Molecular biology laboratories copy DNA by taking small sealed samples through repeated temperature steps, often many runs a day on a crowded bench. They need a benchtop thermal cycler for 96-well plates or loose 0.2 mL tubes. Its heated lid must keep the film dry and pressed down. Users also want to try several temperatures on one plate. When a block is dirty or faulty they want to exchange it themselves, without tools, and keep working.

The machine stands indoors at 15 to 30 °C and is wiped with 70% ethanol. Spilled sample must not reach the electrics. It must meet IEC 61010-1, with V-0 plastics around the mains parts. It needs a touchscreen and serial, network and USB ports.

| Need | Target or limit |
|---|---|
| Volume | 3,000 a year |
| Works cost | €2,500 at most |
| Size, closed, without plugs | 370 wide, 650 deep, 300 high (mm) |
| Mass | 21 kg at most |
| Ware | 8 × 12 wells at 9 mm, tube cones of 17° included; plate 127.76 × 85.48 mm, its film 11.3 mm above the block |
| Block temperature | 4 to 99 °C |
| Peak block heating | 5 °C/s or more |
| Temperatures at once on a plate | 5 or more |
| Lid | 105 °C; 150 to 300 N on the plate |
| Lid opening | 85° or more; stays where it is left |
| Hand force on any control | 20 N at most |
| Force to lift off the exchangeable part | 120 N at most, two hands |
| Mains | 100 to 240 V, 1,100 VA at most, IEC C19 lead; 60 N pull on the plug |

**Design reasoning**

**Five temperatures on one plate**

The block comes first, because everything else serves it. One solid block for 96 wells could hold a slope from end to end, but heat would flow along it all the time and the user couldn't choose the temperatures in between. I cut it into six segments of 2 × 8 wells, each on its own Peltier element with its own thermistor. The segments are 16.4 mm wide at 18 mm pitch, so the 9 mm grid runs on across the 1.6 mm gaps.

Silver would spread heat better, but its heat capacity per volume is nearly that of aluminium, so it gains no speed. Six segments hold about 60 cm³ of metal, or over 600 g of silver. The cost aim rules that out. I mill them from aluminium 6061, polish them and plate them with nickel. Slots 9.5 mm deep between the wells take out metal that would only slow the ramp. A segment then weighs about 27 g, or 24 J/K, and 5 °C/s needs 24 × 5 = 120 W. I expect about 175 W from a 105 W element when heating, since it also pumps heat from the sink. Part of that warms the element itself.

The elements need even pressure while the stack expands. Six M4 screws pull a 4 mm steel plate down on the segments' toes, each through disc springs set to 700 N. That gives 4,200 N on 6 × 16 × 80 mm, or 0.55 MPa. A moulded PPS comb between plate and toes sets the pitch. PPS stands the heat and keeps its size.

Below lies an extruded aluminium sink with 25 fins. A 120 mm fan in the base blows up into it, and a duct leads the air out at the rear. At half the fan's rated 250 m³/h, 630 W warms the air by about 15 K. The fan stays in the base, so it needn't be lifted or bought again with each block.

**Pressing the plate with two fingers**

The lid must put 150 to 300 N on the plate, and the hand may give 20 N. If the lid simply closed against springs, with the plate 105 mm from the hinge and the handle's edge at 261 mm, even 150 N would need 150 × 105 / 261 = 60 N. A screw knob has the force but needs several turns for each plate. I use a crank. The handle swings 80° and its 12 mm crank lowers a carrier by 8.2 mm. The heated platen meets the plate after about 5 mm, and the last 3 mm squeeze four springs.

Each spring has 1.2 mm wire, a 9 mm outside diameter and six active coils, or about 7.2 N/mm. It is 28 mm free and 20.5 mm clamped, so it gives 54 N, and the four give about 216 N. At first contact they already hold 130 N, and the hand feels 130 × 12 × sin 42° / 150 = 7 N plus friction. The crank stops 8° past dead centre, so the springs hold the handle shut.

The force never reaches the base. It runs from the crank rod through two hook arms to pins in the hinge brackets, then through the module's frame back to the sink. The rod is 8 mm stainless bar. It carries 108 N at 28 mm from each arm, which is 60 MPa.

A silicone skirt round the platen lands on the pan and keeps the warm air in. Two torsion springs carry most of the lid's weight, and two bought friction inserts are meant to hold it at any angle.

**A block that comes off without a tool**

Block, sink and lid form one module on a 2 mm steel frame. Two side latches could hold it, but one can be forgotten and each would need its own switch. One lever at the rear moves one stainless slide by 20.6 mm over four studs, and one proximity sensor sees that it is home. Four guide pins carry the module. One round hole and one slot in the frame locate it on the two front pins, and these engage before the electrical connector does. The driver board with the socket floats 0.8 mm each way to follow.

The module's own weight should seat the contacts. If they are stiff, tapered keyholes in the slide work on the studs' cones and draw the module down by up to 5.5 mm. The lever's crank passes dead centre, and a bought spring plunger drops into a vee in its hub. At the plunger's full 70 N, the grip needs about 70 × tan 53.5° × 12 / 122 = 9 N.

Spills should stay above the works. A moulded pan surrounds the block, a silicone ladder fills the gaps between segments, and foam gaskets seal the pan to the shell and the module board.

**The base, and how things are made**

At 3,000 a year I pay for moulds only where shape earns them, as in the covers, shell, panel, pan and comb. The outer covers are PC-ABS V-0. The structure is steel sheet, 1.5 mm in the base, punched on a turret and bent, with threads formed in the sheet. It needs no dies of its own. A moulded structural chassis would need a very large tool and still want metal for earthing. The mains inlet's two M3 screws pass through the plastic panel and thread into the chassis, so the 60 N plug pull ends in steel.

The handle and lever are die cast, because they need ribs, a hollow grip and a good surface. Flat metal parts are laser cut, round ones are turned from bar, and gaskets are die cut.

I buy the 24 V, 800 W supply, mains filter, C20 inlet, switch, fuses, fan, 8.4 inch touch display, Peltier elements, sensors and connectors. Six elements, the 120 W lid heater and the fan take 768 W, which leaves 32 W for electronics and screen.

**Putting it together**

Supply, filter and processor board go on the chassis, then the duct with its fan, the screen group and the side covers. The deck follows with the lock and driver board already on it, then the inlet and the rear panel. The module is built from the sink up: board, elements and segments in their comb, clamp plate, seal, pan, frame, shell and lid. It is locked on last, and the machine is tested for earth bond and insulation and then calibrated.

**Check against the brief**

- **Size:** met. It is 330 × 572 × 272 mm over fuse caps and handle. With lid and handle open, the handle reaches about 53 mm behind the rear face, and the open lock lever about 125 mm, so the machine can't stand against a wall. Whether a crowded bench has that room is still to be asked of the buyer.
- **Mass:** met, at 18.8 kg.
- **Ware:** met. The grid is 9 mm throughout, the wells have 17° cones, and the clamped platen lies 11.3 mm above the block. Loose tubes fit the same cones, but a few alone would share the whole plate force, about 200 N. The fewest that can bear it must be worked out from the tubes' strength, then tested.
- **Temperatures at once:** met, with six zones.
- **Block range, heating rate and 105 °C lid:** to be tested.
- **Plate force:** 216 N from the springs, less perhaps 20 N that the skirt takes. It is inside the limits on paper and to be tested.
- **Lid opening:** met, at 95°. Staying where it is left is to be tested. I estimate up to 1.2 N·m of unbalanced weight. Such inserts vary by about 20%, so a weak pair of 0.7 N·m each would hold only 1.4 × 0.8 = 1.1 N·m and could let the hot platen sink onto a hand. The two inserts are therefore of 1.0 N·m each, which leaves 2.0 × 0.8 = 1.6 N·m at worst.
- **Hand force:** about 9 N on the lever and for latching the handle, and 6 N on the switch. Swinging the lid by its raised handle, 186 mm from the hinge, takes up to (1.2 + 2.0) / 0.186 = 17 N, or 19 N if the inserts are 20% strong. With the weight only estimated, 19 N is too close to the limit of 20 N to count as met; the lid's balance must be worked out from its parts' masses and the springs' torque before release. All these forces are to be tested. A dry lock would feel stiffer.
- **Lifting the module:** I estimate 70 N of weight and 30 N of contacts, 100 N together; to be tested.
- **Mains:** voltage range and C19 lead met. At 85% efficiency and a power factor near 1 the full supply draws about 940 VA, to be tested. The plug pull is also to be tested.
- **Touchscreen, ports and exchange without tools:** met; one lever frees the module.
- **Spills, ethanol, 15 to 30 °C and IEC 61010-1:** to be tested. The outer covers are V-0. The pan has no drain, so spills must be wiped out.
- **Works cost:** not costed, so the €2,500 isn't shown; the parts, assembly and testing must be priced before release. Aluminium instead of silver, punched sheet without dies, and a bought power supply serve it.
- **Volume:** the processes are chosen for 3,000 a year.

design.py (build123d, millimetres) builds the pieces and their assembly, and ends with product, the parts list, where each made piece names the folder of its shop programs. Its other words: bodies: what moves as one, the first standing still; joins: how the copies of a body hold; joints: a tree, each at 0 in the pose drawn; after: joints that move first; holds_by: the pair that keeps a setting, or hand, or load; loose: taken away before the rest moves; stops: copies that meet at the end of a range; loops: pins that close a linkage; followers: pushed along until they touch; springs: their two ends; cables: drawn only; order: each copy with the way it comes from, and how far; show: about six seconds of the product at work; comes_out: pulls right out; along: threaded on before the wire is fixed; yearly: how many are made in a year; spec: the ratings, loads, sizes and flows of such a product. Part 1 of 3:

FILE: design.py
"""PCR thermal cycler with an exchangeable 96-well module. The rear face lies at y = 0, the screen toward +y."""
from functools import cache
from math import asin, cos, degrees, radians, sin, sqrt, tan

from build123d import *


X, Y, Z = Vector(1, 0, 0), Vector(0, 1, 0), Vector(0, 0, 1)
CUT = Mode.SUBTRACT
STAND = (Align.CENTER, Align.CENTER, Align.MIN)


def both(*points):
    """The points and their mirror images across the product's middle."""
    return [(side * p[0], *p[1:]) for p in points for side in (1, -1)]


def corners(x, y, z, middle=0):
    return both((x, middle - y, z), (x, middle + y, z))


def swung(r, angle):
    """The point (y, z) at r from a pivot, so many degrees forward of straight down."""
    return r * sin(radians(angle)), -r * cos(radians(angle))


# Housing
HALF, BOTTOM, SEAM, WALL, GAP = 165, 4, 184, 3, 0.5
CROWN, CORNER, BEVEL, SPLIT_X = 3.5, 40, 8, 123
PANEL = (152, 18, 4.5, 18)  # half width, lower edge, crown, corner radius
SLOT_HALF, SILL, SLOT_TOP = 127, 180, 203
COVER_SCREWS, COVER_HOOKS, HOOK_SLIDE = [(50, 165), (335, 145)], [(50, 84), (440, 60)], 8

# Rear panel
VENT_PITCH, VENT_W, VENT_TOP = 10.2, 7.5, 172.5
VENT_ROWS = {"top": (154.5, VENT_TOP), "upper": (134.5, VENT_TOP), "short": (134.5, 152.5),
             "middle": (113.5, 152.5), "lower": (94, 131.5), "foot": (94, 111)}
PORT_VENTS = [(x, 38) for x in (66, 76.5, 100.5, 111)]
SWITCH, INLET, INLET_SCREWS = (-114, 0, 72.5), (-114, 0, 41.5), 21  # IEC 60320 C20
FUSES, FUSE_D = [(-71.5, 0, 72.5), (-71.5, 0, 41.5)], 16
SERIAL, NETWORK, USB = (70, 69), (100, 67), (124.5, 68.5)  # DE-9, RJ45, USB A
DONGLE, DONGLE_DEPTH = (-28, 56.5), 18  # USB A
HIGH_SCREWS, LOW_SCREWS = both((143, 12, 167.5)), both((45, 6.5, 28.5))
SEAT = 2.5  # floor under a sunk screw
REAR_WALL = LOW_SCREWS[0][1] + SEAT
INLET_HOLES = [(INLET[0] + s * INLET_SCREWS, 0, INLET[2]) for s in (1, -1)]
RATING_LABELS, IDENTITY_LABEL, LABEL_T = both((112, 0, 112.5)), (9, 0, 55.5), 0.2

# Inside the mains switch, from the rocker's pivot: each pole's sprung plunger snaps over the ridge of its blade
ROCK, POLES, STEM, TOGGLE_PIN, TOGGLE_COIL = 20, (5.5, -5.5), (6.4, 14.5), (4, 6), (3.8, 0.4)  # coil: outside, wire
RIDGE_Y, RIDGE_SLOPE, BLADE = 17, 25, (11, 5, 0.8)
TOGGLE_WAY = Y.rotate(Axis.Z, -ROCK / 2)
TOGGLE_REACH = (RIDGE_Y * cos(radians(RIDGE_SLOPE)) - TOGGLE_PIN[0] / 2) / cos(radians(RIDGE_SLOPE + ROCK / 2))
TOGGLE_SEATS, TOGGLE_SPRING_L = [Vector(SWITCH) + z * Z for z in POLES], TOGGLE_REACH - TOGGLE_PIN[1]

# Chassis, duct and deck
T, COLLAR = 1.5, 1.3
FLOOR, FLOOR_HALF, SIDE, DECK, DECK_HALF = 6, 118, 142, 194.5, 159
WALL_Y, WALL_END, SLOPE_SUM = 22, 368, 556  # the walls' slanted front edge is y + z = SLOPE_SUM
BLOCK_Y = 222
DUCT_Z, DUCT_END, FAN_HOLES, FAN_H = 124.5, BLOCK_Y + 83, 52.5, 38
SHIELD_Y, SHIELD_Z = 8, (90, 136)
SHIELD_SCREWS = both((7 * VENT_PITCH, SHIELD_Y, 99))
INTAKES = [((0, 495), 17, 3), ((90, 240), 5, 4), ((-90, 240), 5, 4)]  # middle, columns and rows of the floor's slots
FAN_SCREWS = corners(FAN_HOLES, FAN_HOLES, DUCT_Z, BLOCK_Y)
DUCT_SPOTS, SHIELD_SPOTS = [(70, 141), (275, 141)], [(31, 98), (31, 116)]
DECK_SCREWS = both((153, 50, DECK), (153, 200, DECK), (153, 350, DECK))
FEET = both((95, 55, FLOOR), (95, 500, FLOOR))
SUPPLY, FILTER, EARTH = (0, 290, FLOOR + T), (-90, 110, FLOOR + T), (-52, 66, FLOOR)
SUPPLY_SCREWS = corners(45, 95, FLOOR, SUPPLY[1])
FILTER_SCREWS = [(FILTER[0], FILTER[1] + y, FLOOR) for y in (-20, 20)]
PCB, POWER_PCB, POST_H = 1.6, 2, 50
MAIN_Z = FLOOR + T + POST_H
MAIN_HOLES = [(-28, 50), (46, 20), (112, 38), (-28, 98), (112, 98)]
PORT_LUGS = [(SERIAL, 12.5, 13.6, 3.2), (NETWORK, 5.7, 12, 3.25), (NETWORK, 7.75, 15, 1.6), (USB, 6.6, 12.6, 2.3),
             (DONGLE, 2.7, 30.5, 1.5), (DONGLE, 2.7, 37.5, 1.5)]  # port, offset to each side, y, hole
STANDOFF_Z, WASHER_T, FLOAT = DECK - 25, 0.8, 0.8  # the driver board floats so far each way, to line up with the module's plug
DRIVER_Z, DRIVER_Y = STANDOFF_Z - WASHER_T - POWER_PCB - 0.2, (BLOCK_Y + 88, 378)
PLUG_Y, TONGUE = BLOCK_Y + 98, (47, 114)  # the module board's tongue: half width, end
DRIVER_HOLES = both((58, PLUG_Y), (26, 346), (123, 368))
DRIVER_PLUGS = {"supply": (0, 369), "main": (-123, 352), "fan": (-123, 337), "sensor": (123, 352)}
MAIN_PLUGS, LEADS = {"driver": (92, 96), "display": (40, 96)}, (-4, 4)

# Front: u across, v up the slope, w out of it
FRONT = Plane((0, 568, 13.5), x_dir=-X, z_dir=Y + Z)
CAP, SCREEN_V, SCREEN, DISPLAY = 12, 104, (173, 130), (203, 146, 10.5)
BEZEL, TRIM_W, FLANGE = (125, 84, 4, 20), 8, 1.5  # half width, half height, crown, corner radius
BADGE, BADGE_V = (27, 24, 3), 213
BEZEL_BOSSES, CAP_BOSSES = corners(113, 52, -DISPLAY[2], SCREEN_V), corners(128, 36, -DISPLAY[2], SCREEN_V)
DISPLAY_HOLES = corners(90, 52, -DISPLAY[2], SCREEN_V)
BRACKET_SPOTS = [(SIDE, v, -28) for v in (80, 150)]

# Module lock
PIVOT, GRIP, GRIP_D, HUB_R = (11, 13), (-111, 14), 30, 12
LEVER_Z, POST, DETENT_Z = (197.5, 202), (38, 13), 199.7
NOTCH, NOTCH_ANGLE, PLUNGER, PLUNGER_PIN = 9.5, 45, (8, 22), 3.5  # the vee's root and half angle
PLUNGER_BORE, PLUNGER_COLLAR, PLUNGER_COIL = (5.4, 4.7, 21), (5.3, 5, 8), (5.2, 1)  # diameter, from, to; coil: outside, wire
PLUNGER_X, TIP_X = PIVOT[0] + HUB_R + 0.2, PIVOT[0] + NOTCH + PLUNGER_PIN / 2 / sin(radians(NOTCH_ANGLE))
PLUNGER_SEATS = [(x, POST[1], DETENT_Z) for x in (TIP_X + PLUNGER_COLLAR[2], PLUNGER_X + PLUNGER_BORE[2])]
VANES, GRILLE_SCREWS = range(-75, 106, 30), both((60, 29, DECK))
CRANK, CRANK_AT, LINK, UNLOCK, SLIDE_T = 19, 84, 50, 90, 2
RAIL_X, STUD_Y, GUIDE_Y, RAIL_END = 132, (150, 275), (112, 312), 343
NECK_R, HEAD_R, DRAW = 3, 6, 5.5  # a lock stud's cone draws the module down so far
SENSOR = (RAIL_X, RAIL_END + 11, DECK)
SENSOR_SCREWS, SENSOR_LEAD = [(RAIL_X, SENSOR[1] + y, DECK - T) for y in (-4, 4)], (RAIL_X - 20, SENSOR[1] + 10, DECK - T)


def linkage(turn):
    """The crank pin's x and y, and the y of the slide's pin, with the lever turned so far."""
    dx, dy = CRANK * cos(radians(CRANK_AT + turn)), CRANK * sin(radians(CRANK_AT + turn))
    return PIVOT[0] + dx, PIVOT[1] + dy, PIVOT[1] + dy + sqrt(LINK**2 - dx**2)


*CRANK_PIN, SLIDE_PIN = linkage(0)
STROKE = SLIDE_PIN - linkage(UNLOCK)[2]

# Module shell
SHELL_TOP, SHELL_CREST, SHELL_SWEEP, SHELL_END, LEAN = 259.5, 280, 3700, 391, 18
TROUGH_HALF, TROUGH_Y, TROUGH_Z, KERB = 126, 94.5, 206, 3
PULL, PULL_SIZE, PULL_RIM = (163, 230, 219), (96, 30), 4  # pockets for the fingers

# Frame and thermal stack; y is measured from the block's middle
FRAME_Z, FRAME_T, SINK_Z, SEAT_Z = 201, 2, 183, 187
SINK, SINK_BASE, FIN_TIP, FINS, FIN_PITCH, SINK_SEAT = (97, 74), 12, 130, 25, 6.8, (55, 40.5)
PAD, PELTIER = 0.2, (16, 80, 3.6)
SEGMENT_Z = SEAT_Z + PELTIER[2] + 2 * PAD
SEGMENT, TOE, RELIEF = (16.4, 72, 13), (82, 3), (2, 5.5, 9.5)  # relief: slot, hole, depth
PITCH, WELL_D, WELL_DEPTH, WELL_TAPER = 9, 5.6, 10.5, 8.5  # SBS 96 wells for 0.2 mL tubes, 17 degrees included
ZONES = [2 * PITCH * (k - 2.5) for k in range(6)]
PROBE, GUARD = (1.5, 22), (2.5, 14, 2.3)  # slots under a segment, for its thermistor and its cut-out
BLOCK_TOP = SEGMENT_Z + SEGMENT[2]
PLATE_TOP = BLOCK_TOP + 11.3
TOE_TOP, BEAD, RETAINER_T, CLAMP_PLATE = SEGMENT_Z + TOE[1], 0.4, 1.2, (149, 108, 4)
CLAMP_Z, CLAMP_Y, CLAMP_SEAT, DISC_STACK = TOE_TOP + BEAD + RETAINER_T, 45.5, SINK_Z - 9.7, (10, 4.2, 4)
CLAMP_SCREWS = [(5 * FIN_PITCH * k, s * CLAMP_Y, 0) for s in (1, -1) for k in (-1, 0, 1)]  # 6 x 700 N, or 0.55 MPa on the elements
SPACER, SEAL_W, SEAL_SQUEEZE, SEAL_FLANGE, GASKET_T, GASKET_GAP = (5, 3.2, 1), 1.6, 0.3, 1.2, 2, 1.4
MODULE_BOARD_Z, SEAL_Z = SINK_Z + SPACER[2], CLAMP_Z + CLAMP_PLATE[2]
DRIVER_TOP, MODULE_TOP = DRIVER_Z + POWER_PCB, MODULE_BOARD_Z + POWER_PCB
PAN, PAN_Z, PAN_FLOOR, PAN_TOP, EAR_T = (81, 59), MODULE_TOP + GASKET_GAP, SEAL_Z + 0.2, TROUGH_Z - WALL - GASKET_GAP, 3
SINK_SCREWS, PAN_SCREWS, BOARD_SCREWS, TONGUE_SCREWS = corners(90, 66, 0), corners(50, 66, 0), corners(28, 68, 0), both((24, 108, 0))
SINK_SENSORS = both((90, -38, 0))  # thermistor, cut-out
SHELL_SCREWS = corners(100, 80, 0) + corners(30, 67.5, 0) + both((89.5, 0, 0))  # the inner six hold the floor down on the pan's gasket
BUMPERS, LAND, SINK_GASKET_W = both((80, 118, 0)), 0.15, 3.5
BOARD_Y, LEAD_Y, CABLE_Y, CABLE_HOLE = 79, 52, -93, 16
GUARD_PADS, SENSOR_PADS = both((64, 46)), both((72, -66), (72, -72))

# Lid; y is measured from the block's middle
LID_HALF, LID_TOP, LID_WALL, LID_OPEN = 110.5, 260, 2.5, 95  # wall and opening angle
HANDLE_HALF, HANDLE_TOP, HANDLE_Y, ARM_X, ARM_T = 124, 272, (20, 156), 112, 3
HINGE, HANDLE_Z, TRAY_Z, TRAY_T, BRACKET_X, BRACKET_T = (-105, 240), 243, 209, 2, 116, 8
THROW, OVER, HANDLE_OPEN, HOOK_R, ROD_D = 12, 8, 80, 23, 8
ARM_PLAY, WAVE_L, PIVOT_SHOULDER, STOP_R, JOURNAL_D = 0.7, 2, 10, 18, 7
TRAY_HALF, TRAY_TOP = ARM_X + ARM_T + ARM_PLAY - PIVOT_SHOULDER, TRAY_Z + TRAY_T
ROD_Y, ROD_Z = swung(THROW, -OVER)[0], HANDLE_Z + swung(THROW, -OVER)[1]
LIFT = HANDLE_Z + swung(THROW, HANDLE_OPEN - OVER)[1] - ROD_Z
ARM_SCREWS, BRACKET_SCREWS = [(45, 264.5), (105, 264.5)], (-105, -50, 0)
PLATEN, GUIDE_SCREWS, GUIDE_L, SQUEEZE = (140, 100, 5), corners(59, 38, 0), 25, 3
PLATEN_TOP = PLATE_TOP + PLATEN[2]
SKIRT_LIP = 1  # it bows on the pan, and leaves the springs' force to the plate
CARRIER_TOP = PLATEN_TOP + GUIDE_L - SQUEEZE
SPRING_D, SPRING_WIRE, SPRING_L = 9, 1.2, GUIDE_L - SQUEEZE - T
HEATER, INSULATION, INSULATION_Y = (104, 76, 0.8), (104, 30, 2, 4), 23  # two pads leave room for the crank rod
GUIDE_POSTS, POST_L, LID_BOSSES = [(0, -62, 0), (0, 62, 0)], 44, both((93, -55, 0), (93, 110, 0))
COIL_R, COIL_WIRE, COIL_L, COIL_X, SPRING_PLATE = 6.5, 2.2, 24, (-78, 54), (172, 24, 2, 1)
LEGS = degrees(asin((COIL_R + (ROD_D + COIL_WIRE) / 2) / STOP_R)), 15  # slopes of the hinge spring's legs


# Features, each on the part that is being built
def on(points, way=Z):
    return Locations(*[Plane(p, z_dir=way).location for p in points])


def block(xs, ys, zs, mode=Mode.ADD):
    with Locations((min(xs), min(ys), min(zs))):
        Box(*(abs(b - a) for a, b in (xs, ys, zs)), align=Align.MIN, mode=mode)


def peg(points, way, d, length, draft=0, mode=Mode.ADD):
    with on(points, way):
        if draft:
            Cone(d / 2, d / 2 - length * tan(radians(draft)), length, align=STAND, mode=mode)
        else:
            Cylinder(d / 2, length, align=STAND, mode=mode)


def bore(points, way, d, depth, draft=0):
    peg(points, way, d, depth, draft, CUT)


def collars(points, way, d, t=T):
    """Extruded and tapped holes in sheet, from its plain face."""
    peg(points, way, d + t, t + COLLAR)
    bore(points, way, d, t + COLLAR)


def pad(plane, spots, w, h, r, depth, draft=0, mode=Mode.ADD):
    """Rounded rectangles, extruded from a plane."""
    with BuildSketch(plane) as sketch, Locations(*spots):
        RectangleRounded(w, h, r) if r else Rectangle(w, h)
    extrude(sketch.sketch, depth, taper=draft, mode=mode)


def prism(plane, points, depth, mode=Mode.ADD):
    with BuildSketch(plane) as sketch:
        Polygon(*points, align=None)
    extrude(sketch.sketch, depth, dir=plane.z_dir, mode=mode)


def bent(plane, points, depth, t=T):
    """Sheet along a middle line, with an inside radius of one thickness."""
    with BuildSketch(plane) as sketch:
        with BuildLine():
            FilletPolyline(*points, radius=1.5 * t)
        trace(line_width=t)
    extrude(sketch.sketch, depth, dir=plane.z_dir)


def turned(*profile):
    """A round piece from its outline, as (radius, z)."""
    with BuildPart() as part:
        with BuildSketch(Plane.XZ):
            Polygon(*profile, align=None)
        revolve(axis=Axis.Z)
    return part.part


def tube(outer, inner, length):
    return turned((inner / 2, 0), (outer / 2, 0), (outer / 2, length), (inner / 2, length))


def flat(w, h, r, t, window=None, holes=()):
    """A flat piece on z = 0; holes are (points, diameter)."""
    with BuildPart() as part:
        pad(Plane.XY, [(0, 0)], w, h, r, t)
        if window:
            pad(Plane.XY, [(0, 0)], *window, t, mode=CUT)
        for points, d in holes:
            bore(points, Z, d, t)
    return part.part


def level(z):
    return Plane.XY.offset(z)


def across(y):
    """The x, z plane at y; its normal points to the rear."""
    return Plane.XZ.offset(-y)


def beside(x):
    return Plane.YZ.offset(x)


def at_z(points, z, dy=0):
    return [(p[0], p[1] + dy, z) for p in points]


def on_front(points, dw=0):
    return [FRONT.from_local_coords((u, v, w + dw)) for u, v, w in points]


# Base housing
def bowl(half, low, crown, r):
    """The base's outline seen from the rear, running on above the seam."""
    with BuildSketch() as sketch:
        with BuildLine():
            Polyline((-half, low + crown), (-half, SEAM + 20), (half, SEAM + 20), (half, low + crown))
            ThreePointArc((half, low + crown), (0, low), (-half, low + crown))
        make_face()
        fillet(sketch.vertices().sort_by(Axis.Y)[:2], r)
    return sketch.sketch


def panel_outline(grow=0):
    half, low, crown, r = PANEL
    return bowl(half + grow, low - grow, crown, r + grow)


@cache
def hull(inset):
    """The base's solid body, so far under its skin."""
    section = across(BEVEL + 0.4 * inset) * bowl(HALF - inset, BOTTOM + inset, CROWN, CORNER - inset)
    with BuildPart() as part:
        loft([across(inset) * panel_outline(), section], ruled=True)
        extrude(section, 600, dir=Y)
    return part.part


@cache
def make_side_cover_right():
    with BuildPart() as part:
        add(hull(0))
        add(hull(WALL), mode=CUT)
        block((SPLIT_X + GAP / 2, 200), (-1, 600), (0, SEAM), Mode.INTERSECT)
        extrude(across(-1) * panel_outline(GAP / 2), 20, dir=Y, mode=CUT)
        split(bisect_by=FRONT.offset(-CAP - GAP), keep=Keep.BOTTOM)
        peg([(HALF - WALL, *p) for p in COVER_SCREWS + COVER_HOOKS], -X, 8, HALF - WALL - SIDE, 1)
        bore([(SIDE, *p) for p in COVER_SCREWS + COVER_HOOKS], X, 2.8, HALF - WALL - SIDE, 0.5)
    return part.part


def make_side_cover_left():
    return make_side_cover_right().mirror(Plane.YZ)


def vent_slots():
    for k in range(-13, 14):
        if abs(k) == 13:
            rows = ["short"]
        elif abs(k) > 7:
            rows = ["top", "short"] if k % 2 else ["upper"]
        else:
            rows = ["top", "middle", "foot"] if k % 2 else ["upper", "lower"]
        yield from ((k * VENT_PITCH, *VENT_ROWS[row]) for row in rows)


def make_rear_panel():
    inside = across(WALL)
    with BuildPart() as part:
        add(hull(0))
        add(hull(WALL), mode=CUT)
        block((GAP / 2 - SPLIT_X, SPLIT_X - GAP / 2), (-1, BEVEL), (0, 30), Mode.INTERSECT)
        extrude(across(0) * panel_outline(-GAP / 2), WALL, dir=Y)
        split(bisect_by=level(SEAM), keep=Keep.BOTTOM)
        pad(inside, [(0, SILL + 10)], 2 * SLOT_HALF, 20, 3, WALL, mode=CUT)
        with BuildSketch(inside):
            for x, low, high in vent_slots():
                with Locations((x, (low + high) / 2)):
                    SlotOverall(high - low, VENT_W, rotation=90)
            with Locations(*PORT_VENTS):
                SlotOverall(16, VENT_W, rotation=90)
            for spot, w, h in ((SWITCH[::2], 30.2, 22.2), (INLET[::2], 36.4, 28.4), (NETWORK, 17, 18), (USB, 17.5, 23), (SERIAL, 20, 11.5)):
                with Locations(spot):
                    RectangleRounded(w, h, 1.5)
            with Locations(SERIAL):
                SlotCenterToCenter(25, 7)
            with Locations(*[p[::2] for p in FUSES]):
                Circle(FUSE_D / 2 + 0.1)
                with Locations((0, FUSE_D / 2)):
                    Rectangle(2.7, 3)  # keyway
            with Locations(INLET[::2]), GridLocations(2 * INLET_SCREWS, 0, 2, 1):
                Circle(1.7)
        extrude(amount=WALL, mode=CUT)
        for screws, d in ((HIGH_SCREWS, 11.5), (LOW_SCREWS, 10)):
            depth, mouths = screws[0][1], [(x, 0, z) for x, _, z in screws]
            peg(mouths, Y, d + 2 * SEAT, depth + SEAT, 1.5)
            bore(mouths, Y, d, depth, 1.5)
            bore(screws, Y, 4.5, SEAT)
        mouth = Plane((DONGLE[0], 0, DONGLE[1]), x_dir=X, z_dir=Y)
        pad(mouth, [(0, 0)], 20.5 + 2 * SEAT, 37 + 2 * SEAT, 3 + SEAT, DONGLE_DEPTH + SEAT, 1.5)
        pad(mouth, [(0, 0)], 20.5, 37, 3, DONGLE_DEPTH, 1.5, CUT)
        pad(mouth.offset(DONGLE_DEPTH), [(0, -5.5)], 11, 22, 1, SEAT, mode=CUT)
    return part.part


def make_rating_label():
    return flat(63, 26, 3, LABEL_T)


def make_identity_label():
    return flat(47, 71, 3, LABEL_T)


@cache
def cap(inset):
    """The front cover's solid body, so far under its skin."""
    with BuildPart() as part:
        pad(Plane.XY.offset(-CAP - inset), [(0, 200)], 2 * (HALF - inset), 400 - 2 * inset, 48 - inset, CAP, 2)
        split(bisect_by=Plane(FRONT.to_local_coords(Vector(0, 0, SEAM - inset)), z_dir=Y + Z), keep=Keep.BOTTOM)
        fillet(part.faces().sort_by(Axis.Z)[-1].edges(), 8 - inset)
    return part.part


def make_front_cover():
    with BuildPart() as part:
        add(cap(0))
        add(cap(WALL), mode=CUT)
        pad(level(-WALL), [(0, SCREEN_V)], DISPLAY[0] + 2, DISPLAY[1] + 2, 2, WALL, mode=CUT)
        pad(level(-0.5), [(0, BADGE_V)], BADGE[0] + 1, BADGE[1] + 1, BADGE[2] + 0.5, 0.5, mode=CUT)
        bore(at_z(BEZEL_BOSSES, -WALL), Z, 7.4, WALL)
        peg(at_z(CAP_BOSSES, -WALL), -Z, 7, DISPLAY[2] - WALL, 1)
        bore(CAP_BOSSES, Z, 2.4, 8.5, 0.5)
    return part.part


def make_badge():
    return flat(*BADGE, 1.5)


def bezel_outline(grow=0):
    w, h, crown, r = BEZEL[0] + grow, BEZEL[1] + grow, BEZEL[2], BEZEL[3] + grow
    with BuildSketch() as sketch:
        with BuildLine():
            for s in (1, -1):
                ThreePointArc((-w, s * (h - crown)), (0, s * h), (w, s * (h - crown)))
                Line((s * w, crown - h), (s * w, h - crown))
        make_face()
        fillet(sketch.vertices(), r)
    return Pos(0, SCREEN_V) * sketch.sketch


def make_screen_trim():
    with BuildPart() as part:
        extrude(bezel_outline(TRIM_W), 4, dir=Z)
        fillet(part.faces().sort_by(Axis.Z)[-1].edges(), 3.5)
        extrude(level(FLANGE) * bezel_outline(0.2), 4, dir=Z, mode=CUT)
        fillet(part.faces().sort_by(Axis.Z)[-1].inner_wires()[0].edges(), 2)
        pad(Plane.XY, [(0, SCREEN_V)], DISPLAY[0] + 2, DISPLAY[1] + 2, 2, FLANGE, mode=CUT)
        bore(at_z(BEZEL_BOSSES, 0), Z, 7.4, FLANGE)
    return part.part


def make_screen_bezel():
    top = FLANGE + 2.2
    with BuildPart() as part:
        extrude(level(FLANGE) * bezel_outline(), top - FLANGE, dir=Z)
        pad(level(GASKET_GAP), [(0, SCREEN_V)], SCREEN[0] + 14, SCREEN[1] + 14, 4, FLANGE)  # land for the gasket
        pad(Plane.XY, [(0, SCREEN_V)], *SCREEN, 1, top, mode=CUT)
        chamfer(part.faces().sort_by(Axis.Z)[-1].inner_wires()[0].edges(), 2)
        peg(at_z(BEZEL_BOSSES, FLANGE), -Z, 7, FLANGE + DISPLAY[2], 1)
        bore(BEZEL_BOSSES, Z, 2.4, FLANGE + DISPLAY[2], 0.5)
    return part.part


def make_screen_gasket():
    return flat(SCREEN[0] + 12, SCREEN[1] + 12, 4, GASKET_T, (SCREEN[0] + 1, SCREEN[1] + 1, 1.5))


def make_screen_bracket():
    x, w = SIDE - 1.5 * T, -DISPLAY[2] - T / 2
    with BuildPart() as part:
        bent(across(SCREEN_V + 62), [(-x, -38), (-x, w), (x, w), (x, -38)], 100)
        pad(level(w - T / 2), [(0, SCREEN_V)], 2 * x - 10, 124, 0, T)
        pad(level(w - T / 2), [(0, SCREEN_V)], 120, 70, 0, T, mode=CUT)
        bore(BEZEL_BOSSES + CAP_BOSSES + DISPLAY_HOLES, -Z, 3.4, T)
        for s in (1, -1):
            collars([(s * (SIDE - T), v, w) for _, v, w in BRACKET_SPOTS], -s * X, 4)
    return part.part


WALL_SPOTS = DUCT_SPOTS + SHIELD_SPOTS + [(p.Y, p.Z) for p in on_front(BRACKET_SPOTS)]


# Base metalwork
def make_chassis():
    x, z, top = SIDE - T / 2, FLOOR + T / 2, DECK - 1.5 * T
    half = [(FLOOR_HALF, z), (x, z + x - FLOOR_HALF), (x, top), (DECK_HALF, top)]
    end, rear = SLOPE_SUM - 40, REAR_WALL
    rear_wall = [(-141, 20), (118, 20), (118, 52), (56, 52), (56, 35), (-58, 35), (-58, 30), (-85, 30), (-85, 59), (-141, 59)]
    with BuildPart() as part:
        bent(across(end), [(-a, b) for a, b in half[::-1]] + half, end - WALL_Y)
        prism(beside(-HALF), [(end, 40), (WALL_END, SLOPE_SUM - WALL_END), (WALL_END, 200), (end, 200)], 2 * HALF, CUT)
        block((5 - FLOOR_HALF, FLOOR_HALF - 5), (end, 556), (FLOOR, FLOOR + T))
        bent(beside(5 - FLOOR_HALF), [(rear + T / 2, 20), (rear + T / 2, z), (WALL_Y, z)], 2 * FLOOR_HALF - 10)
        prism(across(rear + T), rear_wall, T)
        pad(across(rear + T), [INLET[::2]], 33, 25, 0, T, mode=CUT)
        pad(across(rear + T), [(u, PORT_VENTS[0][1] + v) for u in (71, 101.5) for v in (-5, 5)], 20, 7, 0, T, mode=CUT)
        for s in (1, -1):  # these close the sides of the exhaust
            block((s * (SIDE - T), s * SIDE), (WALL + 1, WALL_Y), (SHIELD_Z[0], 156))
        with BuildSketch(level(FLOOR)):
            for middle, columns, rows in INTAKES:
                with Locations(middle), GridLocations(10, 30, columns, rows):
                    SlotOverall(25, 6, rotation=90)
        extrude(amount=T, mode=CUT)
        with BuildSketch(Plane.YZ), Locations(*[(y - HOOK_SLIDE, z) for y, z in COVER_HOOKS]):  # keyholes for the side covers
            Circle(4.5)
            SlotCenterPoint((HOOK_SLIDE / 2, 0), (HOOK_SLIDE + 0.5, 0), 4.8)
        extrude(amount=SIDE, both=True, mode=CUT)
        bore(SUPPLY_SCREWS + FILTER_SCREWS, Z, 4.5, T)
        bore(at_z(MAIN_HOLES, FLOOR), Z, 3.4, T)
        bore([EARTH], Z, 3.95, T)
        bore([(-SIDE, *p) for p in WALL_SPOTS], X, 4.5, 2 * SIDE)
        bore([(-SIDE, *p) for p in COVER_SCREWS], X, 3.9, 2 * SIDE)
        collars(at_z(DECK_SCREWS, DECK - T), -Z, 4)
        collars([(x, rear, z) for x, _, z in LOW_SCREWS], Y, 4)
        collars([(x, rear, z) for x, _, z in INLET_HOLES], Y, 3)
    return part.part


def make_duct():
    x, z, inner = SIDE - 1.5 * T, DUCT_Z + T / 2, SIDE - 5.5
    grid = [(12.5 * i, BLOCK_Y + 12.5 * j) for i in range(-4, 5) for j in range(-4, 5) if i * i + j * j < 21]
    with BuildPart() as part:
        bent(across(DUCT_END - 7), [(-x, 150), (-x, z), (x, z), (x, 150)], DUCT_END - 48)
        bent(beside(-inner), [(SHIELD_Y + 2, z), (DUCT_END + T / 2, z), (DUCT_END + T / 2, DECK - 2)], 2 * inner)
        block((2 - SIDE, SIDE - 2), (DUCT_END, DUCT_END + T), (DUCT_Z + 8, DECK - 2))
        block((-TONGUE[0] - 1.5, TONGUE[0] + 1.5), (DUCT_END, DUCT_END + T), (SINK_Z, DECK), CUT)
        pad(level(DUCT_Z), grid, 11, 11, 0, T, mode=CUT)  # finger guard over the fan
        bore(FAN_SCREWS, Z, 4.5, T)
        for s in (1, -1):
            collars([(s * (SIDE - T), *p) for p in DUCT_SPOTS], -s * X, 4)
    return part.part


def make_shield():
    x, y = SIDE - 1.5 * T, SHIELD_Y + T / 2
    holes = [(5.2 * i, SHIELD_Y, 106.5 + 6 * j + 3 * (i % 2)) for i in range(-14, 15) for j in range(5 - i % 2)]
    with BuildPart() as part:
        bent(level(SHIELD_Z[0]), [(-x, 39), (-x, y), (x, y), (x, 39)], SHIELD_Z[1] - SHIELD_Z[0])
        bore(holes, Y, 3.2, T)
        collars(SHIELD_SCREWS, Y, 3)
        for s in (1, -1):
            collars([(s * (SIDE - T), *p) for p in SHIELD_SPOTS], -s * X, 4)
    return part.part


def make_duct_seal():
    """Keeps the exhaust from falling back behind the rear panel"""
    return flat(2 * SIDE - 10, 7, 1, 7)


def make_deck():
    z, edge, tab, front = DECK - T, GRIP[1] + GRIP_D / 2, HIGH_SCREWS[0][1] + SEAT, 379.25
    with BuildPart() as part:
        bent(beside(-DECK_HALF), [(edge, z + T / 2), (front, z + T / 2), (front, SEAM)], 2 * DECK_HALF)
        for s in (1, -1):
            block((s * 135, s * HALF), (front - 8, front + T), (SEAM - 1, DECK), CUT)
        block((-90, 90), (4, edge), (z, DECK))
        for x in (133, -153):
            bent(beside(x), [(edge, z + T / 2), (tab + T / 2, z + T / 2), (tab + T / 2, 158)], 20)
        block((-SINK[0] - 2, SINK[0] + 2), (BLOCK_Y - BOARD_Y - 3, BLOCK_Y + BOARD_Y + 3), (z, DECK), CUT)
        block((-TONGUE[0] - 2, TONGUE[0] + 2), (BLOCK_Y, BLOCK_Y + TONGUE[1] + 2), (z, DECK), CUT)
        block((-9, 9), (BLOCK_Y + CABLE_Y - 7, BLOCK_Y), (z, DECK), CUT)  # for the lid's plug
        with BuildSketch(level(z)):
            with Locations((PIVOT[0], SLIDE_PIN - STROKE / 2)):
                SlotOverall(STROKE + 11, 10, rotation=90)
            SlotArc(Edge.make_circle(CRANK, Plane(PIVOT), CRANK_AT - 3, CRANK_AT + UNLOCK - 0.8), 6.4)  # its end stops the lever
        extrude(amount=T, mode=CUT)
        bore(both(*[(RAIL_X, y, z) for y in STUD_Y]), Z, 2 * HEAD_R + 1.5, T)
        bore(both(*[(RAIL_X, y, z) for y in GUIDE_Y]) + [(*POST, z)], Z, 4.1, T)
        bore(at_z(DECK_SCREWS, z), Z, 4.5, T)
        bore(at_z(GRILLE_SCREWS + SENSOR_SCREWS, z), Z, 3.4, T)
        bore(at_z(DRIVER_HOLES, z), Z, 7.05, T)
        bore([SENSOR_LEAD], Z, 10, T)
        collars([(*PIVOT, DECK)], -Z, 4)
        collars([(x, tab, z) for x, _, z in HIGH_SCREWS], Y, 4)
    return part.part


def make_exhaust_grille():
    top, y = DECK - T, GRILLE_SCREWS[0][1]
    under = Plane((0, 0, top), x_dir=X, z_dir=-Z)
    with BuildPart() as part:
        block((VANES[0] - 3, VANES[-1] + 3), (y - 6, y + 6), (top - 2, top))
        pad(under, [(x, -y + 8.5) for x in VANES], 1.6, 29, 0, 16, 0.75)
        peg(at_z(GRILLE_SCREWS, top), -Z, 6.5, 9, 1)
        bore(at_z(GRILLE_SCREWS, top), -Z, 2.4, 9, 0.5)
    return part.part


def make_main_board():
    with BuildPart() as part:
        with BuildSketch() as sketch:
            Polygon((-10, 4.5), (136, 4.5), (136, 106), (-42, 106), (-42, 22), (-10, 22), align=None)
            fillet(sketch.vertices(), 1)
        extrude(amount=PCB)
        bore(at_z(MAIN_HOLES, 0), Z, 3.2, PCB)
        for port, x, y, d in PORT_LUGS:
            bore([(port[0] + s * x, y, 0) for s in (1, -1)], Z, d, PCB)
    return part.part


def make_driver_board():
    x, y = DRIVER_PLUGS["supply"]
    with BuildPart() as part:
        pad(Plane.XY, [(0, sum(DRIVER_Y) / 2)], 260, DRIVER_Y[1] - DRIVER_Y[0], 2, POWER_PCB)
        bore(at_z(DRIVER_HOLES, 0), Z, 5 + 2 * FLOAT, POWER_PCB)
        bore([(x + dx, y + dy, 0) for dx in (-5, 5) for dy in (-2.2, 2.2)], Z, 2.8, POWER_PCB)
        bore([(x + dx, y + 1.85, 0) for dx in (-10.7, 10.7)], Z, 3, POWER_PCB)
    return part.part


# Module lock
def make_lever():
    """About its pivot; the vee in the hub takes the plunger."""
    grip, pin = [(p[0] - PIVOT[0], p[1] - PIVOT[1]) for p in (GRIP, CRANK_PIN)]
    low, top = LEVER_Z
    with BuildPart() as part:
        with BuildSketch(level(top)):
            Polygon((grip[0], -11), (0, -11), (0, 10), (grip[0], 4), align=None)
        extrude(amount=low - top, taper=2)
        peg([(0, 0, top)], -Z, 2 * HUB_R, top - low, 2)
        peg([(0, 0, low)], -Z, 13, low - DECK, 2)
        with BuildSketch(level(top)):
            SlotCenterPoint((pin[0] / 2, pin[1] / 2), pin, 12)
        extrude(amount=-3)
        peg([(*pin, top - 3)], -Z, 6, 5.7, 1)
        peg([(*grip, top)], -Z, GRIP_D + 0.4, top - SEAM, 1.5)
        bore([(*grip, SEAM)], Z, GRIP_D - 5, top - SEAM - 3, 2.5)
        with BuildSketch(level(DETENT_Z)) as vee:
            Polygon((NOTCH, 0), *[(NOTCH + 4, s * 4 * tan(radians(NOTCH_ANGLE))) for s in (-1, 1)], align=None)
        for s in (1, -1):
            extrude(vee.sketch, 3 * s, taper=s, mode=CUT)
        bore([(0, 0, DECK)], Z, 6.1, top - DECK)
    return part.part


def make_link():
    with BuildPart() as part:
        with BuildSketch(), Locations((LINK / 2, 0)):
            SlotCenterToCenter(LINK, 12)
        extrude(amount=SLIDE_T)
        bore([(0, 0, 0), (LINK, 0, 0)], Z, 6.2, SLIDE_T)
    return part.part


def make_cam_slide():
    outer, inner, y, narrow, wide = RAIL_X + 12, RAIL_X - 12, SLIDE_PIN, NECK_R + 0.3, HEAD_R + 0.6
    with BuildPart() as part:
        with BuildSketch() as sketch:
            Polygon((-outer, y - 12), (outer, y - 12), (outer, RAIL_END), (inner, RAIL_END), (inner, y + 16),
                    (-inner, y + 16), (-inner, RAIL_END), (-outer, RAIL_END), align=None)
            fillet(sketch.vertices(), 5)
            for x, y in both(*[(RAIL_X, y) for y in STUD_Y + GUIDE_Y]):
                SlotArc(Edge.make_line((x, y - 1), (x, y + STROKE + 1)), 2 * narrow, mode=CUT)
            with Locations(*both(*[(RAIL_X, y + STROKE) for y in STUD_Y])):  # each keyhole tapers, and bears on its stud's cone
                Circle(wide, mode=CUT)
                Polygon((-narrow, 2 - STROKE), (narrow, 2 - STROKE), swung(wide, 80), swung(wide, -80), align=None, mode=CUT)
            with Locations((PIVOT[0], SLIDE_PIN)):
                Circle(2.68, mode=CUT)
        extrude(amount=SLIDE_T)
    return part.part


# Pieces with a threaded stub are drawn from its shoulder, thread up; the stub's plain root centres them in the sheet
M4_STUB = [(2, 0), (2, 6.5), (1.5, 7), (0, 7)]
UNDER, STAND_OFF, SLIDE_GAP = DECK - 0.3 - FRAME_Z, FRAME_Z - DECK, SLIDE_T + 0.3
STUD = [(NECK_R, 0), (NECK_R, UNDER), (4, UNDER), (HEAD_R, UNDER - DRAW), (HEAD_R, UNDER - DRAW - 2)]
PIN_COLLAR = [(NECK_R, 0), (NECK_R, -SLIDE_GAP), (7, -SLIDE_GAP)]
PIN_NOSE = [(1, -STAND_OFF - 17), (3, -STAND_OFF - 12), (3, -STAND_OFF), (7, -STAND_OFF)]
DETENT_POST = [(6.5, 0), (6.5, -11.5)]


def stubbed(outline):
    r, end = outline[-1]
    return turned((0, end), (r - 0.5, end), (r, end + 0.5), *outline[-2::-1], *M4_STUB)


def make_lock_stud():
    return stubbed(STUD)


def make_guide_pin():
    """Holds the slide down, carries the module on its collar and leads it in"""
    return turned((0, PIN_NOSE[0][1]), *PIN_NOSE, *PIN_COLLAR[::-1], *M4_STUB)


def make_detent_post():
    r = DETENT_POST[0][0]
    with BuildPart() as part:
        add(stubbed(DETENT_POST))
        bore([(-r, 0, DECK - DETENT_Z)], X, PLUNGER[0], 2 * r)
    return part.part


# Module
@cache
def shell_body(inset):
    """The shell's solid body with its trough, so far under its skin."""
    foot, half, top = SEAM - 30, HALF - inset + 0.5, SHELL_TOP - inset
    side = half - (top - foot) * tan(radians(1))
    axis = Axis((0, SHELL_CREST, SHELL_TOP - SHELL_SWEEP), X)
    with BuildSketch(across(SHELL_CREST)) as section:
        with BuildLine():
            Polyline((-side, top - 2), (-half, foot), (half, foot), (side, top - 2))
            ThreePointArc((side, top - 2), (0, top), (-side, top - 2))
        make_face()
        fillet(section.vertices().sort_by(Axis.Y)[-2:], 20 - inset)
    front = Plane((0, SHELL_END, SEAM), z_dir=(0, cos(radians(LEAN)), sin(radians(LEAN)))).offset(-inset)
    rear = Plane((0, 0, SEAM), z_dir=(0, -1, tan(radians(1.5)))).offset(-inset)
    with BuildPart() as part:
        loft([section.sketch.rotate(axis, angle) for angle in (-3, 0, 3, 6)])
        for end, r in ((front, 14 - inset), (rear, 4 - inset)):
            split(bisect_by=end, keep=Keep.BOTTOM)
            rim = part.faces().filter_by(GeomType.PLANE).sort_by(Axis((0, 0, 0), end.z_dir))[-1].edges()
            fillet(rim.sort_by(Axis.Z)[1:], r)
        above = Plane((0, TROUGH_Y + 200, SHELL_TOP + 2), x_dir=X, z_dir=-Z)
        pad(above, [(0, 0)], 2 * (TROUGH_HALF + inset), 400 + 2 * inset, 3 + inset, SHELL_TOP + 2 - TROUGH_Z + inset, 1, CUT)
    return part.part


def shell_notch():
    with BuildPart() as part:
        pad(across(10), [(0, SLOT_TOP - 20)], 2 * SLOT_HALF, 40, 3, 30)
    return part.part


def pull_window():
    """The window and rebate for the pocket pull at +x"""
    x, spot, (w, h) = PULL[0], PULL[1:], PULL_SIZE
    with BuildPart() as part:
        pad(beside(x - 5), [spot], w + 0.2, h + 0.2, 6, 5)
        pad(beside(x), [spot], w + 2 * PULL_RIM + 0.6, h + 2 * PULL_RIM + 0.6, 6 + PULL_RIM, 30, -3)
    return part.part


BRACKET_SLOTS, BRACKET_SLOT = both((BRACKET_X + BRACKET_T / 2, BLOCK_Y - 52)), (BRACKET_T + 1, 128.4)


def make_module_shell():
    floor, cable = level(TROUGH_Z - WALL), [(0, BLOCK_Y + CABLE_Y)]
    with BuildPart() as part:
        add(shell_body(0))
        add(shell_body(WALL), mode=CUT)
        split(bisect_by=level(SEAM + GAP))
        add([shell_notch(), pull_window(), pull_window().mirror(Plane.YZ)], mode=CUT)
        pad(floor.offset(-LAND), [(0, BLOCK_Y)], 2 * PAN[0] + 2, 2 * PAN[1] + 2, 7, LAND)  # land for the gasket
        pad(floor.offset(-LAND), [(0, BLOCK_Y)], 2 * PAN[0] - 7, 2 * PAN[1] - 7, 4, LAND + WALL, mode=CUT)
        pad(level(TROUGH_Z), BRACKET_SLOTS, *(size + 3.6 for size in BRACKET_SLOT), 0.5, KERB, 1)  # kerbs keep spills from the openings
        pad(floor, BRACKET_SLOTS, *BRACKET_SLOT, 0.5, WALL + KERB, 1, CUT)
        peg(at_z(cable, TROUGH_Z), Z, CABLE_HOLE + 11, KERB, 2)
        bore(at_z(cable, TROUGH_Z - WALL), Z, CABLE_HOLE + 5, KERB, 2)
        bore(at_z(cable, TROUGH_Z), Z, CABLE_HOLE, KERB)
        bore(at_z(SHELL_SCREWS, TROUGH_Z, BLOCK_Y), -Z, 3.4, WALL)
        bore(both(*[(RAIL_X, y, TROUGH_Z - WALL) for y in STUD_Y]), Z, 10, 4.5, 1)  # room for the lock studs' nuts
    return part.part


def make_module_frame():
    x, z, top = 146, FRAME_Z + FRAME_T / 2, FRAME_Z + FRAME_T
    with BuildPart() as part:
        bent(across(123), [(-x, z + 15), (-x, z), (x, z), (x, z + 15)], 241, FRAME_T)
        pad(level(FRAME_Z), [(0, 0)], 2 * PAN[0] + 4, 2 * PAN[1] + 4, 0, FRAME_T, mode=CUT)
        rear, front = (both((RAIL_X, y - BLOCK_Y, top)) for y in GUIDE_Y)
        bore(front[:1], -Z, 6.2, FRAME_T)  # one hole and one slot place the module on its guide pins
        with BuildSketch(level(FRAME_Z)), Locations(front[1][:2]):
            SlotOverall(8.2, 6.2)
        extrude(amount=FRAME_T, mode=CUT)
        bore(rear, -Z, 8, FRAME_T)
        bore(both(*[(BRACKET_X + BRACKET_T / 2, y, top) for y in BRACKET_SCREWS]), -Z, 4.5, FRAME_T)
        bore(both(*[(RAIL_X, y - BLOCK_Y, top) for y in STUD_Y]), -Z, 4.1, FRAME_T)
        bore(at_z(TONGUE_SCREWS, top), -Z, 4.15, FRAME_T)
        bore(at_z(SINK_SCREWS, top), -Z, 7.05, FRAME_T)
        bore([(0, CABLE_Y, top)], -Z, CABLE_HOLE + 4, FRAME_T)
        collars(at_z(SHELL_SCREWS, top), -Z, 3, FRAME_T)
    return part.part


def sink_section():
    """The extrusion's outline, as (x, z)."""
    root = SINK_Z - SINK_BASE
    fins = [(FIN_PITCH * (k - FINS // 2) + dx, z) for k in range(FINS)
            for dx, z in ((-1.2, root), (-0.9, FIN_TIP), (0.9, FIN_TIP), (1.2, root))]
    return [(-SINK[0], root), *fins, (SINK[0], root), (SINK[0], SEAT_Z), (-SINK[0], SEAT_Z)]


SINK_TAPS, CLAMP_POCKET = PAN_SCREWS + BOARD_SCREWS + SINK_SENSORS, DISC_STACK[0] + 0.8


def make_heat_sink():
    with BuildPart() as part:
        prism(across(SINK[1]), sink_section(), 2 * SINK[1])
        split(bisect_by=level(SINK_Z), keep=Keep.BOTTOM)
        pad(level(SINK_Z), [(0, 0)], 2 * SINK_SEAT[0], 2 * SINK_SEAT[1], 0, SEAT_Z - SINK_Z)
        bore(at_z(SINK_SCREWS + CLAMP_SCREWS, SINK_Z), -Z, 4.4, SINK_BASE)
        bore(at_z(CLAMP_SCREWS, FIN_TIP), Z, CLAMP_POCKET, CLAMP_SEAT - FIN_TIP)
        bore(at_z(SINK_TAPS, SINK_Z), -Z, 3, 7.5)
        bore(at_z(SINK_TAPS, SINK_Z), -Z, 2.5, 9)
    return part.part


BOARD_WINDOW = (2 * SINK_SEAT[0] + 3, 2 * CLAMP_Y + 6, 1)


def make_sink_gasket():
    """A narrow frame under the pan's wall, so that the board is pressed alike from both sides"""
    w, h, r = 2 * PAN[0] + 1, 2 * PAN[1] + 1, 6.5
    return flat(w, h, r, 1.5 * SPACER[2], (w - 2 * SINK_GASKET_W, h - 2 * SINK_GASKET_W, r - SINK_GASKET_W))


def make_module_board():
    x, y, (half, end) = PAN[0] + 2, BOARD_Y, TONGUE
    with BuildPart() as part:
        with BuildSketch() as sketch:
            Polygon((-x, -y), (x, -y), (x, y), (half, y), (half, end), (-half, end), (-half, y), (-x, y), align=None)
            fillet(sketch.vertices(), 2)
            RectangleRounded(*BOARD_WINDOW, mode=CUT)
        extrude(amount=POWER_PCB)
        bore(PAN_SCREWS, Z, 7, POWER_PCB)
        bore(BOARD_SCREWS + TONGUE_SCREWS, Z, 3.2, POWER_PCB)
    return part.part


def make_tongue_seal():
    """Fills the duct's notch over the board"""
    return flat(2 * TONGUE[0], 8, 1, 10)


def make_pan_gasket():
    return flat(2 * PAN[0] + 2, 2 * PAN[1] + 2, 7, GASKET_T, (2 * PAN[0] - 8, 2 * PAN[1] - 8, 2))


WELLS = [(x * PITCH / 2, PITCH * (k - 3.5)) for x in (-1, 1) for k in range(8)]
RELIEFS = [(0, PITCH * k) for k in range(-3, 4)]
RELIEF_SPAN = (SEGMENT[0] - 2, SEGMENT[1] - 4)


def make_block_segment():
    w, length, top = SEGMENT
    slot, hole, depth = RELIEF
    with BuildPart() as part:
        Box(w, length, top, align=STAND)
        Box(w, *TOE, align=STAND)
        bore(at_z(WELLS, top), -Z, WELL_D, WELL_DEPTH, WELL_TAPER)
        with BuildSketch(level(top)):
            SlotOverall(RELIEF_SPAN[1], slot, rotation=90)
            with Locations(*RELIEFS):
                SlotOverall(RELIEF_SPAN[0], slot)
                Circle(hole / 2)
        extrude(amount=-depth, mode=CUT)
        with BuildSketch(), Locations((0, -TOE[0] / 2)):
            SlotCenterToCenter(2 * PROBE[1], PROBE[0], rotation=90)  # for the thermistor
        extrude(amount=PROBE[0], mode=CUT)
        with BuildSketch(), Locations((0, TOE[0] / 2)):
            SlotCenterToCenter(2 * GUARD[1], GUARD[0], rotation=90)  # for the cut-out
        extrude(amount=GUARD[2], mode=CUT)
    return part.part


BLOCK_W = 2 * ZONES[-1] + SEGMENT[0]
SEAL_BAND, CLAMP_WINDOW = (BLOCK_W + 2 * SEAL_W, SEGMENT[1] + 2 * SEAL_W), (BLOCK_W + 1.6, SEGMENT[1] + 1.6, 1)


def make_retainer():
    """Lies on the toes by two narrow beads; its teeth set the segments and their elements at twice the wells' pitch"""
    under = Plane((0, 0, TOE_TOP + BEAD), x_dir=X, z_dir=-Z)
    teeth = [(2 * PITCH * k, s) for k in range(-3, 4) for s in (1, -1)]
    with BuildPart() as part:
        pad(level(TOE_TOP + BEAD), [(0, 0)], BLOCK_W + 14, 2 * CLAMP_Y + 10, 3, RETAINER_T)
        pad(under, [(0, s * (TOE[0] / 2 - 2.25)) for s in (1, -1)], BLOCK_W + 1, 1.5, 0, BEAD)
        pad(under, [(0, s * (TOE[0] / 2 + 0.65)) for s in (1, -1)], BLOCK_W + 3, 1.2, 0, 1.6)
        pad(under, [(x, s * (TOE[0] / 2 - 1.8)) for x, s in teeth], 2 * PITCH - SEGMENT[0] - 0.06, 4.2, 0, 5.5, 0.5)
        pad(level(SEAT_Z), [(0, 0)], BLOCK_W + 3.2, *CLAMP_WINDOW[1:], CLAMP_Z - SEAT_Z, mode=CUT)
        bore(at_z(CLAMP_SCREWS, CLAMP_Z), -Z, 4.3, RETAINER_T)
    return part.part


def make_clamp_plate():
    return flat(*CLAMP_PLATE[:2], 5, CLAMP_PLATE[2], CLAMP_WINDOW, [(CLAMP_SCREWS, 4)])

def make_block_seal():
    height = BLOCK_TOP - 1 - SEAL_Z
    with BuildPart() as part:
        pad(Plane.XY, [(0, 0)], *(size + 6 for size in SEAL_BAND), 2, SEAL_FLANGE)
        pad(Plane.XY, [(0, 0)], *(size + SEAL_SQUEEZE for size in SEAL_BAND), 1, height)
        pad(Plane.XY, [(x, 0) for x in ZONES], *(size - SEAL_SQUEEZE for size in SEGMENT[:2]), 0, height, mode=CUT)
    return part.part


def make_drip_pan():
    """The floor of a basin that is sealed to block and shell; its raised middle sheds condensate from the block's seal"""
    w, h = 2 * PAN[0], 2 * PAN[1]
    with BuildPart() as part:
        pad(level(PAN_Z), [(0, 0)], w, h, 6, PAN_TOP - PAN_Z, 1)
        pad(level(PAN_TOP), [(0, 0)], *(size + 12 for size in SEAL_BAND), 5, SEAL_FLANGE, 30)
        pad(level(PAN_Z), [(0, 0)], w - 5, h - 5, 3.5, PAN_FLOOR - PAN_Z, 1.5, CUT)
        pad(level(SEAL_Z), [(0, 0)], *(size + 7 for size in SEAL_BAND), 2.5, SEAL_FLANGE, mode=CUT)
        pad(level(SEAL_Z), [(0, 0)], *SEAL_BAND, 1, BLOCK_TOP - SEAL_Z, mode=CUT)
        pad(level(PAN_Z), [(x, y * 0.985) for x, y, _ in PAN_SCREWS], 18, 15.5, 2, EAR_T)
        peg(at_z(PAN_SCREWS, PAN_Z), -Z, 6.6, PAN_Z - SINK_Z, 1)
        bore(at_z(PAN_SCREWS, SINK_Z), Z, 3.5, PAN_Z + EAR_T - SINK_Z, 0.5)
    return part.part


# Lid
LATCH_PIN, STOP_ROD, TIGHT = (0, HANDLE_Z - HOOK_R), (HINGE[0] + STOP_R, HINGE[1]), 0.03
BRACKET_HOLES = [((-BRACKET_T / 2, *p), d - TIGHT) for p, d in ((HINGE, JOURNAL_D), (STOP_ROD, JOURNAL_D), (LATCH_PIN, 6))]


def make_hinge_bracket():
    (y, z), foot, latch = HINGE, FRAME_Z + FRAME_T, LATCH_PIN[1]
    with BuildPart() as part:
        with BuildSketch(Plane.YZ) as sketch:
            Polygon((y - 10, foot), (11, foot), (11, latch + 6), (y + 44, latch + 6), (y + 24, z + 10), (y - 10, z + 10), align=None)
            fillet(sketch.vertices().sort_by(Axis.Y)[2:], 7)
        extrude(amount=BRACKET_T / 2, both=True)
        for spot, d in BRACKET_HOLES:
            bore([spot], X, d, BRACKET_T)
        bore([(0, y, foot) for y in BRACKET_SCREWS], Z, 4, 9)
        bore([(0, y, foot) for y in BRACKET_SCREWS], Z, 3.3, 11)
    return part.part


BUSH_L, BUSH_NECK, JOURNAL_R = BRACKET_X - TRAY_HALF - 0.2, (13, 11, 3.5), JOURNAL_D / 2
ROD_END, ROD_SHOULDER = BRACKET_X + 7, TRAY_HALF - BUSH_NECK[2]
HINGE_ROD = [(0, ROD_END), (JOURNAL_R - 0.4, ROD_END), (JOURNAL_R, ROD_END - 1), (JOURNAL_R, ROD_SHOULDER), (ROD_D / 2, ROD_SHOULDER)]
PIVOT_BUSH = (12, 6.2, ARM_X - TRAY_HALF - WAVE_L)
GUIDE_BUSH = (12, 8.08, 16, 16, 2)  # thread, bore, length under the flange, flange and its thickness


def make_hinge_rod():
    """One is the lid's axle, the other its stop and the seat of its springs"""
    return turned(*HINGE_ROD, *[(r, -z) for r, z in HINGE_ROD[::-1]])


def make_guide_bush():
    d, hole, length, flange, t = GUIDE_BUSH
    root = d / 2 - 0.7
    return turned((hole / 2, -length), (root, -length), (d / 2, 0.7 - length), (d / 2, -T), (root, -T), (root, 0), (flange / 2, 0), (flange / 2, t), (hole / 2, t))


def make_pivot_bush():
    return tube(*PIVOT_BUSH)


def spring_legs():
    """Root and tip (y, z) of the hinge spring's legs, about the hinge: one lies on the stop rod, the other under the spring plate."""
    roots = [swung(side * COIL_R, slope) for side, slope in zip((1, -1), LEGS)]
    rise = LID_TOP - LID_WALL - SPRING_PLATE[3] - COIL_WIRE / 2 - HINGE[1] - roots[1][1]
    for (y, z), slope, length in zip(roots, map(radians, LEGS), (STOP_R, rise / sin(radians(LEGS[1])))):
        yield (y, z), (y + length * cos(slope), z + length * sin(slope))


def make_spring_plate():
    return flat(*SPRING_PLATE)


def make_hinge_spring():
    with BuildPart() as part:
        peg([(-COIL_WIRE / 2, 0, 0)], X, 2 * COIL_R + COIL_WIRE + 0.1, COIL_L + COIL_WIRE)
        for x, (root, tip) in zip((COIL_L - 0.01, 0.01), spring_legs()):
            leg = Vector(x, *tip) - Vector(x, *root)
            peg([(x, *root)], leg, COIL_WIRE, leg.length)
        bore([(-COIL_WIRE / 2, 0, 0)], X, 2 * COIL_R - COIL_WIRE - 0.1, COIL_L + COIL_WIRE)
    return part.part


def make_lid_tray():
    x, z, rear = TRAY_HALF - TRAY_T / 2, TRAY_Z + TRAY_T / 2, HINGE[0] - 11
    with BuildPart() as part:
        bent(across(128), [(-x, 252), (-x, z), (x, z), (x, 252)], 128 - rear, TRAY_T)
        pad(level(TRAY_Z), [(0, 0)], PLATEN[0] + 8, PLATEN[1] + 8, 0, TRAY_T, mode=CUT)
        block((-87, 87), (rear, -72), (TRAY_Z, TRAY_TOP), CUT)
        bore(at_z(GUIDE_POSTS + LID_BOSSES, TRAY_Z), Z, 4.5, TRAY_T)
        with BuildSketch(Plane.YZ):  # the curved slots' ends stop the raised handle and the open lid
            with Locations(HINGE):
                SlotOverall(BUSH_NECK[0] - 0.05, BUSH_NECK[1] - 0.05, rotation=90)
            SlotArc(Edge.make_circle(THROW, Plane((0, HANDLE_Z)), -96 - OVER, HANDLE_OPEN - OVER - 91), ROD_D + 0.4)
            SlotArc(Edge.make_circle(STOP_R, Plane(HINGE), 2.2 - LID_OPEN, 2), ROD_D + 0.4)
        extrude(amount=TRAY_HALF, both=True, mode=CUT)
        for s in (1, -1):
            collars([(s * TRAY_HALF, 0, HANDLE_Z)], -s * X, 4, TRAY_T)
    return part.part


LID_RIM = TRAY_Z - 0.5
# The cover's lower edge from the side, with notches for the hinge, the stop rod and the crank
LID_EDGE = [(-170, 232), (HINGE[0] - 9, 232), (HINGE[0] - 8, 248), (STOP_ROD[0] + 5, 248), (STOP_ROD[0] + 7, LID_RIM),
            (-10, LID_RIM), (-8, 250), (17, 250), (19, LID_RIM), (200, LID_RIM), (200, 150), (-170, 150)]


@cache
def lid_body(inset):
    """The lid cover's solid body, so far under its skin; the rear is round about the hinge."""
    r, top, foot = LID_TOP - HINGE[1], LID_TOP - inset, LID_RIM - 5
    rear, front, half = HINGE[0] - r + inset, 159 - inset, LID_HALF - inset
    with BuildPart() as part:
        with BuildSketch(Plane.YZ) as side:
            Polygon((rear - 0.7, foot), (front, foot), (front - (top - foot) * tan(radians(LEAN)), top), (rear + 0.3, top), align=None)
            fillet(side.vertices().sort_by(Axis.Y)[2:], r - inset)
        extrude(amount=half + 1, both=True)
        for s in (1, -1):
            split(bisect_by=Plane((s * half, 0, LID_RIM), z_dir=(s, 0, tan(radians(1)))), keep=Keep.BOTTOM)
            fillet(part.faces().sort_by(Axis.X)[-(s > 0)].edges().sort_by(Axis.Z)[1:], 4.5 - inset)
    return part.part
